**Upright compressed air receiver for workshops and small factories**

**Who needs it and why**
- Plants with one compressor of about 75 kW, delivering 12 m³ of free air a minute.
- They need stored air for short peaks, fewer compressor starts, and a place for water and oil to settle out.
- The tank is sold bare. The installer adds pipes, valves, gauge and switch.

**Performance**
- Release at least 2 m³ of free air while the pressure falls by 1.5 bar.
- Work at up to 13.8 bar (200 psi), where the installer's safety valve is set.
- Meet ASME VIII-1, including its water test at 1.3 times working pressure and its rules for inspecting the inside.
- Keep at least 0.8 mm of wall in hand for corrosion. The air is wet and oily; the room is indoors, at 5 to 40 °C.

**Room and handling**
- Height at most 3.2 m, floor space at most 1.1 × 1.1 m, before pipes are fitted.
- Empty mass at most 550 kg, for the installers' lifting gear.
- Standing empty and loose, it must lean 12° before it tips.
- Anchored and empty, it must take a 3 kN sideways push 2 m above the floor.

**What it connects to** (all female NPT)
- Air in and air out: 3 in
- Safety valve: 2 in
- Spare branch: 1-1/2 in
- Pressure switch: 1/2 in
- Gauge: 1/4 in
- Drain at the lowest point and vent at the highest: 3/4 in
- Floor: concrete, with 5/8 in anchors

**Service**
- At least 250 mm free below the drain port.
- A gloved hand with a valve 130 mm across must reach the drain from any of four sides.
- Gauge and switch within view and reach of a person standing.

**Business**
- 600 a year.
- Factory cost at most US$2,000.

The designer's answer:

**What the brief fixes**

Two cubic metres of free air from a 1.5 bar drop needs 2 × 1.013 / 1.5 = 1.35 m³ of tank. The customary size above that is 400 US gallons (1,514 litres), so I aim there. The load cases are 13.8 bar in service, 17.9 bar on water test, the weight of the test water, and the 3 kN push.

**Decisions on the pressure body**

1. **Diameter: 914.4 mm (36 in).** At 762 mm, even 1.35 m³ needs a tank about 3.5 m tall, over the 3.2 m limit. At 1,067 mm, ports and plugs bring the width to about 1,135 mm, over the 1.1 m limit. A bore above 914 mm would also call for a manhole. At 36 in the bore is 901.7 mm, so two plugged 2 NPT openings satisfy the inspection rule.

2. **Length: a 2,045 mm shell.** It holds 0.6386 m² × 2.045 m = 1,306 litres. Two heads add about 112 litres each, which makes 1,530.

3. **Shell wall: 6.35 mm pressure vessel steel P355, with the long seam spot radiographed.** At an allowable 138 MPa and a joint efficiency of 0.85, the code asks for 1.38 × 457.2 / (138 × 0.85 + 0.4 × 1.38) = 5.35 mm. That leaves 1.0 mm for corrosion. Without the radiograph the efficiency is 0.70 and the need 6.5 mm. The next plate, 7.94 mm, adds about 72 kg and breaks the mass limit. Stainless would resist the wet air, but at about $4 a kilogram it would use up the whole cost target.

4. **Ends: dished heads from 9.525 mm plate.** Flat ends would have to be about 52 mm thick and weigh 260 kg each. An 815 mm crown and a 162 mm knuckle approximate a 2:1 ellipse. Spinning suits 1,200 heads a year because it needs no full-size press dies, but it thins the plate. I allow 30%, which leaves 6.7 mm against 5.3 mm needed.

5. **Girth joints: a plain butt weld below, a lip inside the shell above.** At the bottom, a lip would leave a crevice that holds about 50 ml of water and never drains, and the wall could rust through unseen. The bottom head therefore goes on first and is butt welded from both sides. It is flush with the shell inside, and its thicker rim tapers outside by 3.2 mm over a length of 9.5 mm. Even a rim that spinning has thinned by 30%, to 6.7 mm, still turns down to the shell's 6.35 mm. Nobody can get inside to weld the last seam. The top head is therefore joggled inward, and its 20 mm lip centres the shell and backs the weld root. The lip has 0.4 mm of play a side and a 2.5 mm lead-in, since a shell 1% oval is 2.25 mm out on the radius. A turned bevel stops the shell's end and forms a 60° weld groove.

**Ten openings in a pressure wall**

6. **One pattern of turned coupling.** A plain sleeve needs a jig to hold its depth and angle. Mine has a flange that seats on the wall and a pilot that passes through it. The thick ring also replaces the metal cut away. For 3 NPT the hole removes 130 × 6.35 = 826 mm² of section, and the pilot and flange rim put back about 1,196 mm². Shell couplings get 6.5 mm fillets outside and inside.

7. **Port positions.** Air enters at 798 mm above the floor and leaves at 2,324 mm, a quarter turn round, so the incoming air is not aimed at the outlet. At 13.8 bar, 12 m³/min of free air rises at only about 0.02 m/s in the shell, which gives droplets time to fall. The switch port is at 1,292 mm and the gauge at 1,828 mm. The inspection ports are opposite the inlet, one low and one high. The long seam lies midway between the inspection ports and the nameplate, about 300 mm from either.

8. **Drain and vent.** These 3/4 NPT couplings sit at the centres of the heads and end flush inside, in a 7 mm weld groove. A projecting end would hold a puddle round the drain.

**Standing on the floor**

9. **Skirt instead of legs.** A ring spreads the load round the bottom head, where legs would press at points. It is 685.8 mm across, 371.7 mm high and 6.35 mm thick, in mild steel S235. Full of test water the tank weighs 2,022 kg, or 19.8 kN. Across the openings 7,760 mm² of steel remains, so the stress is 2.6 MPa. Four round-ended openings, 228 × 150 mm in the flat, give access to the drain.

10. **Four anchor lugs between the openings.** The push gives 6.0 kN·m, and the empty weight resists with 1.7. Two far anchors, 0.63 m from the tipping edge, take the remaining 4.3 kN·m at 3.4 kN each. A flat 6.35 mm tab would see about 315 MPa at the skirt and yield. Bent up into a channel, the lug sees about 11 MPa there. Its toe stays within the tank's own diameter.

**Lifting**

11. **Two lifting lugs on the top head.** Slings round the smooth shell can slip and drop 492 kg. Two upright 9.525 mm plates therefore stand on the crown, 315 mm from the axis, each with a 22 mm eye for a shackle. With the slings 60° from level, each eye takes 2.8 kN. Twice that, for jerks, puts 12 MPa on the plate beside the eye. Raising the tank from its side pulls each eye sideways with 1.25 kN. Twice that, 42 mm above the crown, bends plate and head to about 100 MPa, against a yield of 355. The lugs are for the empty tank only.

**Making 600 a year**

- Shell: laser cut, rolled and seam welded. Ports are cut and spot faced after rolling, because large holes would flatten in the rolls.
- Heads: spun and stress relieved, then rim and bevelled centre hole turned in one set-up. The top head's rim gets the lip and its bevel, the bottom head's the taper.
- Couplings: turned, with taper threads.
- Skirt: laser cut, rolled and seam welded, with its seam clear of openings and lugs.
- Anchor lugs and nameplate bracket: laser cut, two bends each.
- Lifting lugs: laser cut from the corners left over from the head blanks.
- Nameplate: laser cut from stainless steel 304.
- Bought: two square-head 2 NPT plugs with thread sealant.

**Order of assembly**

1. Roll and weld the shell, radiograph the seam, grind it flush inside both ends and cut the ports.
2. Weld the couplings into shell and heads while both sides can be reached, then chase the threads. Weld the lifting lugs to the top head.
3. Clamp the shell round to the bottom head and weld that seam on turning rolls, from outside and through the open top. Then push in the top head and weld its seam from outside.
4. Weld the anchor lugs to the skirt, then the skirt to the bottom head.
5. Weld on the bracket and tack the nameplate to it.
6. Test with water, drain, dry and paint the outside with threads and nameplate masked.
7. Stamp the nameplate and screw in the plugs.

**Check against the brief**

- Free air: met, 1.53 × 1.5 / 1.013 = 2.27 m³.
- 13.8 bar: met by calculation for shell and heads; the coupling welds are to be tested. Shell hoop stress is 1.38 × 450.85 / 6.35 = 98 MPa, against 138 × 0.85 = 117 allowed, and 127 MPa on test, against a yield of 355. The rating depends on the radiograph and on full coupling welds.
- Corrosion: met, 1.0 mm on the shell and about 1.4 mm on the heads. The 0.8 mm deep spot faces also keep 1.0 mm, because they lie away from the seam.
- Inspection: met, with two 2 NPT openings.
- Height: met, 2,884 mm. Floor space: met, 983 × 965 mm over ports, plugs and nameplate.
- Empty mass: met, 492 kg.
- Tipping: met, about 13°. The centre of gravity is about 1.47 m up and the nearest tipping edge 343 mm out.
- Sideways push: to be tested. The lugs are strong enough where they meet the skirt, but their floor round the anchor and the skirt wall behind them are not worked out, and must be before release.
- Connections: met, as listed. Anchor holes are 17.5 mm.
- Drain: met, 281 mm above the floor, with openings 222 mm wide straight across (228 mm in the flat) and 150 mm high on four sides. Round a 130 mm valve they leave 92 mm of width and 20 mm of height for the gloved hand.
- Gauge and switch: met, at 1,828 and 1,292 mm above the floor.
- Settling of water and oil: to be tested.
- Cost: not costed. Carbon steel, spot radiography, spun heads and one coupling pattern serve it, but parts, welding and testing have still to be priced against the US$2,000.

Weak spots:

- The larger flanges do not follow the shell's curve. The 3 NPT flange stands about 4 mm off at its sides, and the welder must fill that before building a full fillet. A sectioned sample should prove it.
- Fillet throats in the shell are 4.6 mm against 4.45 required, so weld size needs checking.
- The head overhangs the anchors with about 400 mm of height, so floor holes are best drilled before the tank is set down.

design.py (build123d, millimetres) builds the pieces and their assembly, and ends with product, the parts list, where each made piece names the folder of its shop programs. Its other words: joins: how the copies of a body hold; order: each copy with the way it comes from, and how far; carries: the load of its use; yearly: how many are made in a year; spec: the ratings, loads, sizes and flows of such a product; fills: oil, gas, sand, potting or vacuum in a vessel, not drawn.

FILE: design.py
"""Vertical compressed air receiver, 400 US gallons at 200 psi. It is sold bare: the installer adds valves and gauge."""
from math import acos, asin, cos, degrees, radians, sin, sqrt, tan
from typing import NamedTuple

from build123d import *


INCH = 25.4
WORKING_BAR, LITRES = 13.8, 1530
# To ASME VIII-1, at 138 MPa and a joint efficiency of 0.85, the shell needs 5.35 of wall and the heads 5.3; the rest is for rust
PLATE = INCH / 4  # shell, skirt and lugs
HEAD_PLATE = 3 * INCH / 8  # keeps 6.7 where spinning thins it most, by 30%

# Shell
TANK_R = 18 * INCH
SHELL_Z = 560  # lower end, above the floor
SHELL_LENGTH = 2045
# The long seam is a square butt, welded by submerged arc from both sides and spot radiographed to UW-52 for that efficiency
SHELL_SEAM = 135  # its angle

# Heads: crown and knuckle of a 2:1 head and a straight flange. The top one adds a joggle with a turned lip that enters the shell and backs the girth weld
CROWN_R, KNUCKLE_R, FLANGE = 815, 162, 12
JOGGLE_R = 2 * HEAD_PLATE  # inside both bends
LIP, LIP_PLAY = 20, 0.4  # length; play a side
LIP_WALL = 6  # as turned: the thinnest spun rim still cleans up
LEAD_IN, LEAD_IN_LENGTH = 2.5, 7  # rounds up a shell that is 1% oval
GROOVE_ANGLE = radians(60)  # between the shell's end and the bevel behind the lip
LIP_R = TANK_R - PLATE - LIP_PLAY
CROWN_ANGLE = asin((TANK_R - KNUCKLE_R) / (CROWN_R - KNUCKLE_R))
JOGGLE_ANGLE = acos(1 - (PLATE + LIP_PLAY + LIP_WALL - HEAD_PLATE) / (2 * JOGGLE_R + HEAD_PLATE))
DISH_DEPTH = CROWN_R - (CROWN_R - KNUCKLE_R) * cos(CROWN_ANGLE)
LIP_Z = DISH_DEPTH + FLANGE + (2 * JOGGLE_R + HEAD_PLATE) * sin(JOGGLE_ANGLE)
HEAD_DEPTH = LIP_Z - LIP_PLAY * tan(GROOVE_ANGLE)  # to where the shell's end stops on the bevel
# The bottom head is as deep, but butt welded: flush with the shell inside, and tapered outside to the shell's plate
BUTT_R = TANK_R - PLATE + HEAD_PLATE
BUTT_TAPER = 3 * (HEAD_PLATE - PLATE)  # length
BUTT_ANGLE = asin((BUTT_R - KNUCKLE_R) / (CROWN_R - KNUCKLE_R))  # of its crown
BUTT_FLANGE = HEAD_DEPTH - CROWN_R + (CROWN_R - KNUCKLE_R) * cos(BUTT_ANGLE)
BOTTOM_Z = SHELL_Z - HEAD_DEPTH
TOP_Z = SHELL_Z + SHELL_LENGTH + HEAD_DEPTH

# Couplings
NPT_TAPER, NPT_HEIGHT = 1 / 16, 0.75  # on the diameter; of the pitch
PORT_PLAY = 0.4  # a coupling's pilot in its hole, on the diameter
LEDGE = 2  # the flange's seat round the hole; narrow, so that the fillet fills it where the shell curves away
SPOT_FACE = 0.8  # depth of the flat in the shell that squares a coupling
SHOULDER_ANGLE = radians(30)
EDGE, MOUTH = 1, 0.3  # chamfers round a coupling's ends; in its mouth, beyond the pipe's diameter


class Port(NamedTuple):
    """A weld coupling with a female NPT taper thread to ASME B1.20.1. Its flange seats on the tank's wall, and its pilot passes through."""

    npt: str
    pipe: float  # the pipe's outside diameter
    tpi: float
    e1: float  # the standard's pitch diameter at the mouth
    flange: float  # diameter
    neck: float  # diameter at the face
    proud: float  # face above the seat
    length: float  # leaves a land of 7 or more for the fillet inside the shell
    thread: float  # its depth
    drill: float = 0  # the passage of a small port
    rim: float = 8  # the flange's upright edge, a land for the fillet outside

    @property
    def pitch(self):
        return INCH / self.tpi

    @property
    def major(self):
        # The thread is cut tapered, and drawn and listed plain at the major diameter of its inner end
        return round(self.e1 + NPT_HEIGHT * self.pitch - self.thread * NPT_TAPER, 2)

    @property
    def relief(self):
        # Depth to which the thread's relief runs: right through a large port
        return self.thread + 3 * self.pitch if self.drill else self.length + EDGE

    @property
    def hole(self):
        return self.flange - 2 * LEDGE

    @property
    def pilot(self):
        return self.hole - PORT_PLAY

    @property
    def seat(self):
        return self.flange + 2 * EDGE


LINE = Port("3", 88.9, 8, 86.07, flange=134, neck=108, proud=25, length=44, thread=30)  # inlet and outlet
SERVICE = Port("2", 60.33, 11.5, 58.33, flange=108, neck=84, proud=23, length=40, thread=22)  # safety valve and inspection
SPARE = Port("1-1/2", 48.26, 11.5, 46.29, flange=88, neck=64, proud=23, length=39, thread=22)
CONTROL = Port("1/2", 21.34, 14, 19.77, flange=54, neck=38, proud=17, length=32, thread=16.5, drill=17)  # pressure switch
GAUGE = Port("1/4", 13.72, 18, 12.49, flange=48, neck=30, proud=15, length=30, thread=11.7, drill=10.5)
POLE = Port("3/4", 26.67, 14, 25.12, flange=47, neck=40, proud=18, length=27.5, thread=17, drill=22, rim=14)  # vent and drain
POLE_BEVEL = 7  # weld groove inside the head, where the coupling ends flush so that the tank drains
POLE_SEAT = CROWN_R - sqrt(CROWN_R**2 - (POLE.hole / 2) ** 2)  # the hole's edge, under the crown
SEAT_R = TANK_R - SPOT_FACE

# Ports in the shell: (angle from +x, height above the floor)
FRONT, RIGHT, REAR, LEFT = 270, 0, 90, 180
LOW_Z, CONTROL_Z, GAUGE_Z, HIGH_Z = 798, 1292, 1828, 2324
INLET, OUTLET, RELIEF = (RIGHT, LOW_Z), (FRONT, HIGH_Z), (RIGHT, HIGH_Z)
INSPECTION = [(LEFT, LOW_Z), (LEFT, HIGH_Z)]
SHELL_PORTS = {
    LINE: [INLET, OUTLET],
    SERVICE: [RELIEF, *INSPECTION],
    SPARE: [(FRONT, LOW_Z)],
    CONTROL: [(RIGHT, CONTROL_Z)],
    GAUGE: [(RIGHT, GAUGE_Z)],
}

# Square-head inspection plug, 2 NPT to ASME B16.11, eight threads in
PLUG_THREAD, PLUG_ENGAGED = 22, 18
PLUG_FLATS, PLUG_HEAD, PLUG_CORNER = 32, 18, 2

# Skirt
SKIRT_R = 13.5 * INCH
SKIRT_HEIGHT = BOTTOM_Z + CROWN_R - sqrt(CROWN_R**2 - (SKIRT_R - PLATE) ** 2)  # its inner edge carries the head
SKIRT_SEAM = 118  # angle, between an opening and a lug
OPENINGS = 4
OPENING_STEP = 360 / OPENINGS
OPENING_WIDTH, OPENING_HEIGHT, OPENING_Z = 228, 150, 228  # in the flat

# Anchor lugs, midway between the openings
LUG_ANGLES = [OPENING_STEP * (k + 0.5) for k in range(OPENINGS)]
LUG_WIDTH, LUG_HEIGHT = 102, 82
LUG_REACH = 447  # toe, from the tank's axis
LUG_TOP = 14  # level edge at the top of each side
LUG_BEND_R = 8  # this plate cracks on a tighter bend
LUG_HEEL = sqrt(SKIRT_R**2 - (LUG_WIDTH / 2 - PLATE) ** 2)  # where the sides meet the skirt
ANCHOR_CIRCLE, ANCHOR_HOLE = 32 * INCH, 17.5

# Lifting lugs, upright on the top head's crown and cut from its plate
LIFTING_ANGLES = [45, 225]  # between the ports
LIFTING_R, LIFTING_WIDTH, LIFTING_EYE = 315, 70, 22  # eye from the tank's axis; plate; the eye's bore, for a shackle
LIFTING_EYE_Z = sqrt(CROWN_R**2 - LIFTING_R**2) + 42  # above the crown's centre; the eye stands 42 above the head

# Nameplate on a stand-off bracket
NAMEPLATE_AT = (REAR, 1600)  # at eye level
NAMEPLATE_WIDTH, NAMEPLATE_HEIGHT, NAMEPLATE_T, NAMEPLATE_CORNER = 110, 75, 1, 4
BRACKET_WIDTH, BRACKET_HEIGHT, BRACKET_PROUD = 130, 105, 25
BRACKET_T, BRACKET_BEND_R = 3, 3
BRACKET_LEG = BRACKET_PROUD + TANK_R - sqrt(TANK_R**2 - (BRACKET_WIDTH / 2) ** 2)  # at the ends of its saddle


def radial(angle, z, r=TANK_R):
    """A place round the tank, with its z pointing outward and its y up."""
    return Rot(0, 0, angle) * Plane.YZ.offset(r).location * Pos(0, z)


def head_line(inset, joggled):
    """A head's section from pole to rim, at that depth under its outer face."""
    crown, joggle = degrees(CROWN_ANGLE if joggled else BUTT_ANGLE), degrees(JOGGLE_ANGLE)
    with BuildLine() as line:
        dish = JernArc((0, inset), (1, 0), CROWN_R - inset, crown)
        knuckle = JernArc(dish @ 1, dish % 1, KNUCKLE_R - inset, 90 - crown)
        flange = PolarLine(knuckle @ 1, FLANGE if joggled else BUTT_FLANGE, 90)
        if joggled:
            step_in = JernArc(flange @ 1, flange % 1, JOGGLE_R + HEAD_PLATE - inset, joggle)
            step_up = JernArc(step_in @ 1, step_in % 1, JOGGLE_R + inset, -joggle)
            PolarLine(step_up @ 1, LIP, 90)
    return line.wire()


def lip_outline():
    """(radius, z) as turned, from the rim: lead-in, lip, and the bevel of the weld groove."""
    rim = LIP_Z + LIP
    return [(LIP_R - LEAD_IN, rim), (LIP_R, rim - LEAD_IN_LENGTH), (LIP_R, LIP_Z), (TANK_R, LIP_Z - (TANK_R - LIP_R) * tan(GROOVE_ANGLE))]


def butt_outline():
    """(radius, z) as turned, from the rim: the taper from the shell's plate to the head's."""
    return [(TANK_R, HEAD_DEPTH), (BUTT_R, HEAD_DEPTH - BUTT_TAPER)]


def pole_outline():
    """(radius, z) of the hole in a head, from outside: the land that centres the coupling, then the 45 degree weld bevel."""
    r, land = POLE.hole / 2, POLE_SEAT + HEAD_PLATE - POLE_BEVEL
    return [(r, 0), (r, land), (r + HEAD_PLATE, land + HEAD_PLATE)]


def head(joggled):
    outside, inside = head_line(0, joggled), head_line(HEAD_PLATE, joggled)
    rim, pole = lip_outline() if joggled else butt_outline(), pole_outline()
    with BuildPart() as spun:
        with BuildSketch(Plane.XZ):
            with BuildLine():
                add([outside, inside])
                Line(outside @ 0, inside @ 0)
                Line(outside @ 1, inside @ 1)
            make_face()
            Polygon(*rim, (rim[-1][0], rim[0][1]), align=None, mode=Mode.SUBTRACT)
            Polygon(*pole, (0, pole[-1][1]), (0, 0), align=None, mode=Mode.SUBTRACT)
        revolve(axis=Axis.Z)
    return spun.part


def coupling_outline(port):
    """(radius, z) from the face down the outside: neck, shoulder, rim, seat at z = 0, pilot and its lead-in."""
    neck, flange, pilot, end = port.neck / 2, port.flange / 2, port.pilot / 2, port.proud - port.length
    return [(neck - EDGE, port.proud), (neck, port.proud - EDGE), (neck, port.rim + (flange - neck) * tan(SHOULDER_ANGLE)),
            (flange, port.rim), (flange, 0), (pilot, 0), (pilot, end + EDGE), (pilot - EDGE, end)]


def coupling(port):
    with BuildPart() as ring:
        with BuildSketch(Plane.XZ):
            Polygon(*coupling_outline(port), (0, port.proud - port.length), (0, port.proud), align=None)
        revolve(axis=Axis.Z)
        with Locations((0, 0, port.proud)):
            CounterSinkHole(port.major / 2, port.pipe / 2 + MOUTH, depth=port.relief, counter_sink_angle=90)
            if port.drill:
                Hole(port.drill / 2)
    return ring.part


def opening():
    """A round-ended slot as it lies once the skirt is rolled, with its edges pointing at the axis."""
    end_r, middle_r = OPENING_HEIGHT / 2, SKIRT_R - PLATE / 2
    end = [(OPENING_WIDTH / 2 - end_r + end_r * sin(radians(a)), end_r * cos(radians(a))) for a in range(0, 181, 10)]
    with BuildPart() as slot:
        for x in (0.8 * SKIRT_R, 1.1 * SKIRT_R):
            with BuildSketch(Plane.YZ.offset(x)):
                with BuildLine():
                    right = Spline([(x * tan(along / middle_r), up) for along, up in end])
                    mirror(about=Plane.YZ)
                    for corner in (right @ 0, right @ 1):
                        Line(corner, (-corner.X, corner.Y))
                make_face()
        loft(ruled=True)
    return slot.part


def channel(width, height, thickness, bend_r):
    """A bent U, its back on y = 0."""
    with BuildSketch() as section:
        with Locations((0, height)):
            RectangleRounded(width, 2 * height, bend_r + thickness)
            RectangleRounded(width - 2 * thickness, 2 * (height - thickness), bend_r, mode=Mode.SUBTRACT)
        split(bisect_by=Plane.XZ.offset(-height))
    return section.sketch


def make_shell():
    with BuildPart() as shell:
        with BuildSketch(Plane.XY.offset(SHELL_Z)):
            Circle(TANK_R)
            Circle(TANK_R - PLATE, mode=Mode.SUBTRACT)
        extrude(amount=SHELL_LENGTH)
        for port, places in SHELL_PORTS.items():
            with Locations(*[radial(*at) for at in places]):
                CounterBoreHole(port.hole / 2, port.seat / 2, SPOT_FACE, depth=port.length)
    return shell.part


def make_bottom_head():
    return head(joggled=False)


def make_top_head():
    return head(joggled=True)


def make_line_coupling():
    return coupling(LINE)


def make_service_coupling():
    return coupling(SERVICE)


def make_spare_coupling():
    return coupling(SPARE)


def make_control_coupling():
    return coupling(CONTROL)


def make_gauge_coupling():
    return coupling(GAUGE)


def make_pole_coupling():
    return coupling(POLE)


def make_inspection_plug():
    """Its origin lies in the mouth of the coupling."""
    with BuildPart() as plug:
        with BuildSketch(Plane.XY.offset(-PLUG_ENGAGED)):
            Circle(SERVICE.major / 2)
        extrude(amount=PLUG_THREAD)
        chamfer(plug.edges().filter_by(GeomType.CIRCLE), EDGE)
        with BuildSketch(plug.faces().sort_by(Axis.Z)[-1]):
            RectangleRounded(PLUG_FLATS, PLUG_FLATS, PLUG_CORNER)
        extrude(amount=PLUG_HEAD)
    return plug.part


def make_skirt():
    slot = Pos(0, 0, OPENING_Z) * opening()
    with BuildPart() as skirt:
        with BuildSketch():
            Circle(SKIRT_R)
            Circle(SKIRT_R - PLATE, mode=Mode.SUBTRACT)
        extrude(amount=SKIRT_HEIGHT)
        with PolarLocations(0, OPENINGS):
            add(slot, mode=Mode.SUBTRACT)
    return skirt.part


def make_lug():
    """Its origin lies on the tank's axis."""
    section = channel(LUG_WIDTH, LUG_HEIGHT, PLATE, LUG_BEND_R)
    with BuildPart() as lug:
        with BuildSketch(Plane.YZ.offset(LUG_HEEL)):
            add(section)
        extrude(amount=LUG_REACH - LUG_HEEL)
        with BuildSketch(Plane.XZ):
            Polygon((LUG_REACH, PLATE + LUG_BEND_R), (LUG_REACH, LUG_HEIGHT), (LUG_HEEL + LUG_TOP, LUG_HEIGHT), align=None)
        extrude(amount=LUG_WIDTH, both=True, mode=Mode.SUBTRACT)
        Hole(SKIRT_R)
        with Locations((ANCHOR_CIRCLE / 2, 0)):
            Hole(ANCHOR_HOLE / 2)
    return lug.part


def make_lifting_lug():
    """Its origin lies at the centre of the crown."""
    with BuildPart() as lug:
        with BuildSketch(Plane.XZ):
            with Locations((LIFTING_R, LIFTING_EYE_Z)):
                Circle(LIFTING_WIDTH / 2)
                Rectangle(LIFTING_WIDTH, LIFTING_WIDTH, align=(Align.CENTER, Align.MAX))
                Circle(LIFTING_EYE / 2, mode=Mode.SUBTRACT)
            Circle(CROWN_R, mode=Mode.SUBTRACT)
        extrude(amount=HEAD_PLATE / 2, both=True)
    return lug.part


def make_bracket():
    """Its face lies on z = 0; the legs are saddled to the shell."""
    section = channel(BRACKET_HEIGHT, BRACKET_LEG, BRACKET_T, BRACKET_BEND_R)
    with BuildPart() as bracket:
        with BuildSketch(Plane.YZ):
            add(section, rotation=180)
        extrude(amount=BRACKET_WIDTH / 2, both=True)
        with Locations(Plane.XZ.location * Pos(0, -BRACKET_PROUD - TANK_R)):
            Cylinder(TANK_R, BRACKET_HEIGHT, mode=Mode.SUBTRACT)
    return bracket.part


def make_nameplate():
    with BuildPart() as plate:
        with BuildSketch():
            RectangleRounded(NAMEPLATE_WIDTH, NAMEPLATE_HEIGHT, NAMEPLATE_CORNER)
        extrude(amount=NAMEPLATE_T)
    return plate.part


if __name__ == "__main__":
    lug, lifting_lug, plug = make_lug(), make_lifting_lug(), make_inspection_plug()
    line, service, pole = make_line_coupling(), make_service_coupling(), make_pole_coupling()
    assembly = Compound(children=[
        make_shell(),  # Shell-1
        Pos(0, 0, BOTTOM_Z) * make_bottom_head(),  # Bottom head-1
        Pos(0, 0, TOP_Z) * Rot(180, 0, 0) * make_top_head(),  # Top head-1
        Pos(0, 0, BOTTOM_Z + POLE_SEAT) * Rot(180, 0, 0) * pole,  # Pole coupling-1
        Pos(0, 0, TOP_Z - POLE_SEAT) * pole,  # Pole coupling-2
        *[radial(*at, SEAT_R) * line for at in SHELL_PORTS[LINE]],  # Line coupling
        *[radial(*at, SEAT_R) * service for at in SHELL_PORTS[SERVICE]],  # Service coupling
        radial(*SHELL_PORTS[SPARE][0], SEAT_R) * make_spare_coupling(),  # Spare coupling-1
        radial(*SHELL_PORTS[CONTROL][0], SEAT_R) * make_control_coupling(),  # Control coupling-1
        radial(*SHELL_PORTS[GAUGE][0], SEAT_R) * make_gauge_coupling(),  # Gauge coupling-1
        *[radial(*at, SEAT_R + SERVICE.proud) * plug for at in INSPECTION],  # Inspection plug
        make_skirt(),  # Skirt-1
        *[Rot(0, 0, angle) * lug for angle in LUG_ANGLES],  # Lug
        *[Pos(0, 0, TOP_Z - CROWN_R) * Rot(0, 0, angle) * lifting_lug for angle in LIFTING_ANGLES],  # Lifting lug
        radial(*NAMEPLATE_AT, TANK_R + BRACKET_PROUD) * make_bracket(),  # Bracket-1
        radial(*NAMEPLATE_AT, TANK_R + BRACKET_PROUD) * make_nameplate(),  # Nameplate-1
    ])

VESSEL_STEEL, SUPPORT_STEEL, STAINLESS = "pressure vessel steel P355", "mild steel S235", "stainless steel 304"
COUPLINGS = {"Line coupling": LINE, "Service coupling": SERVICE, "Spare coupling": SPARE,
             "Control coupling": CONTROL, "Gauge coupling": GAUGE, "Pole coupling": POLE}
SHELL_COUPLINGS = {f"{name}-{k}": angle for name, port in COUPLINGS.items() for k, (angle, _) in enumerate(SHELL_PORTS.get(port, []), 1)}
LUGS = {f"Lug-{k}": angle for k, angle in enumerate(LUG_ANGLES, 1)}
LIFTING_LUGS = [f"Lifting lug-{k}" for k, _ in enumerate(LIFTING_ANGLES, 1)]


def painted(name, material):
    return {"folder": name.lower().replace(" ", "_"), "material": material, "finish": "#6e6b67 paint"}


def npt(port, male, start, depth):
    return [{"male": male, "d": port.major, "pitch": port.pitch, "taper": "1:16", "from": [0, 0, start], "to": [0, 0, start - depth]}]


def from_side(copy, angle):
    return {"put": [copy], "from": list(Vector(1, 0, 0).rotate(Axis.Z, angle)), "travel": 60}


product = {
    "name": "Vertical compressed air receiver, 400 gallons",
    "yearly": 600,
    "pieces": {
        **{name: painted(name, VESSEL_STEEL) for name in ("Shell", "Bottom head", "Top head", "Lifting lug")},
        **{name: painted(name, VESSEL_STEEL) | {"threads": npt(port, False, port.proud, port.thread)} for name, port in COUPLINGS.items()},
        **{name: painted(name, SUPPORT_STEEL) for name in ("Skirt", "Lug", "Bracket")},
        "Nameplate": {"folder": "nameplate", "material": STAINLESS, "finish": "stainless steel"},
        "Inspection plug": {"bought": "square-head pipe plug 2 NPT, ASME B16.11, SA-105, with thread sealant", "material": VESSEL_STEEL,
                            "finish": "zinc steel", "grams": 620, "threads": npt(SERVICE, True, PLUG_THREAD - PLUG_ENGAGED, PLUG_THREAD)},
    },
    "joins": [  # the weld beads, and those of the shell's and skirt's own seams, are not drawn
        ["Bottom head-1", "Shell-1", "weld"],  # submerged arc, a square butt from both sides
        ["Top head-1", "Shell-1", "weld"],  # submerged arc, backed by the lip
        # The couplings' threads are chased with a taper tap by hand after welding, which no step lists
        *[[f"Pole coupling-{k}", f"{end} head-1", "weld"] for k, end in enumerate(("Bottom", "Top"), 1)],  # MIG: a fillet of 9 outside, the groove filled flush inside
        *[[copy, "Shell-1", "weld"] for copy in SHELL_COUPLINGS],  # MIG fillets of 6.5, outside and inside
        *[[copy, "Top head-1", "weld"] for copy in LIFTING_LUGS],  # MIG fillets of 6 all round
        ["Skirt-1", "Bottom head-1", "weld"],  # MIG fillet all round
        *[[copy, "Skirt-1", "weld"] for copy in LUGS],  # MIG fillets
        ["Shell-1", "Bracket-1", "weld"],  # MIG fillets
        ["Nameplate-1", "Bracket-1", "weld"],  # TIG tacks
    ],
    "order": [
        {"put": ["Shell-1"]},
        *[from_side(copy, angle) for copy, angle in SHELL_COUPLINGS.items()],
        {"group": "bottom", "steps": [{"put": ["Bottom head-1"]}, {"put": ["Pole coupling-1"], "from": [0, 0, -1], "travel": 30}]},
        {"put": ["@bottom"], "from": [0, 0, -1], "travel": 60},
        {"group": "top", "steps": [{"put": ["Top head-1"]}, {"put": ["Pole coupling-2"], "from": [0, 0, 1], "travel": 30},
                                   *[{"put": [copy], "from": [0, 0, 1], "travel": 60} for copy in LIFTING_LUGS]]},
        {"put": ["@top"], "from": [0, 0, 1], "travel": 60},
        {"group": "base", "steps": [{"put": ["Skirt-1"]}, *[from_side(copy, angle) for copy, angle in LUGS.items()]]},
        {"put": ["@base"], "from": [0, 0, -1], "travel": 120},
        from_side("Bracket-1", REAR),
        from_side("Nameplate-1", REAR),
        *[from_side(f"Inspection plug-{k}", LEFT) for k in (1, 2)],  # screwed in after the water test and the paint
    ],
    "fills": [{"in": "Shell-1", "of": "air", "litres": LITRES}],  # shell and heads together
    "carries": [{"on": ["Bottom head-1"], "newtons": round(9.81 * LITRES)}],  # the water of the pressure test
    "spec": {
        "size": [None, None, round(TOP_Z - POLE_SEAT + POLE.proud)],
        "grams": 492000,
        "mates": [[f"{name}-{k}", f"{port.npt} NPT"] for name, port in COUPLINGS.items() for k in ((1, 2) if port in (LINE, POLE) else (1,))],
        "loads": [{"in": copy, "bar": WORKING_BAR} for copy in ("Shell-1", "Bottom head-1", "Top head-1")],
        # The tank holds pressure only once the installer's pipes, valves, gauge, switch and plugs close its eight open ports
        "flows": [{"of": "air", "bar": WORKING_BAR, "in": list(radial(*INLET).position), "out": list(radial(*OUTLET).position), "bore": 76}],
    },
}
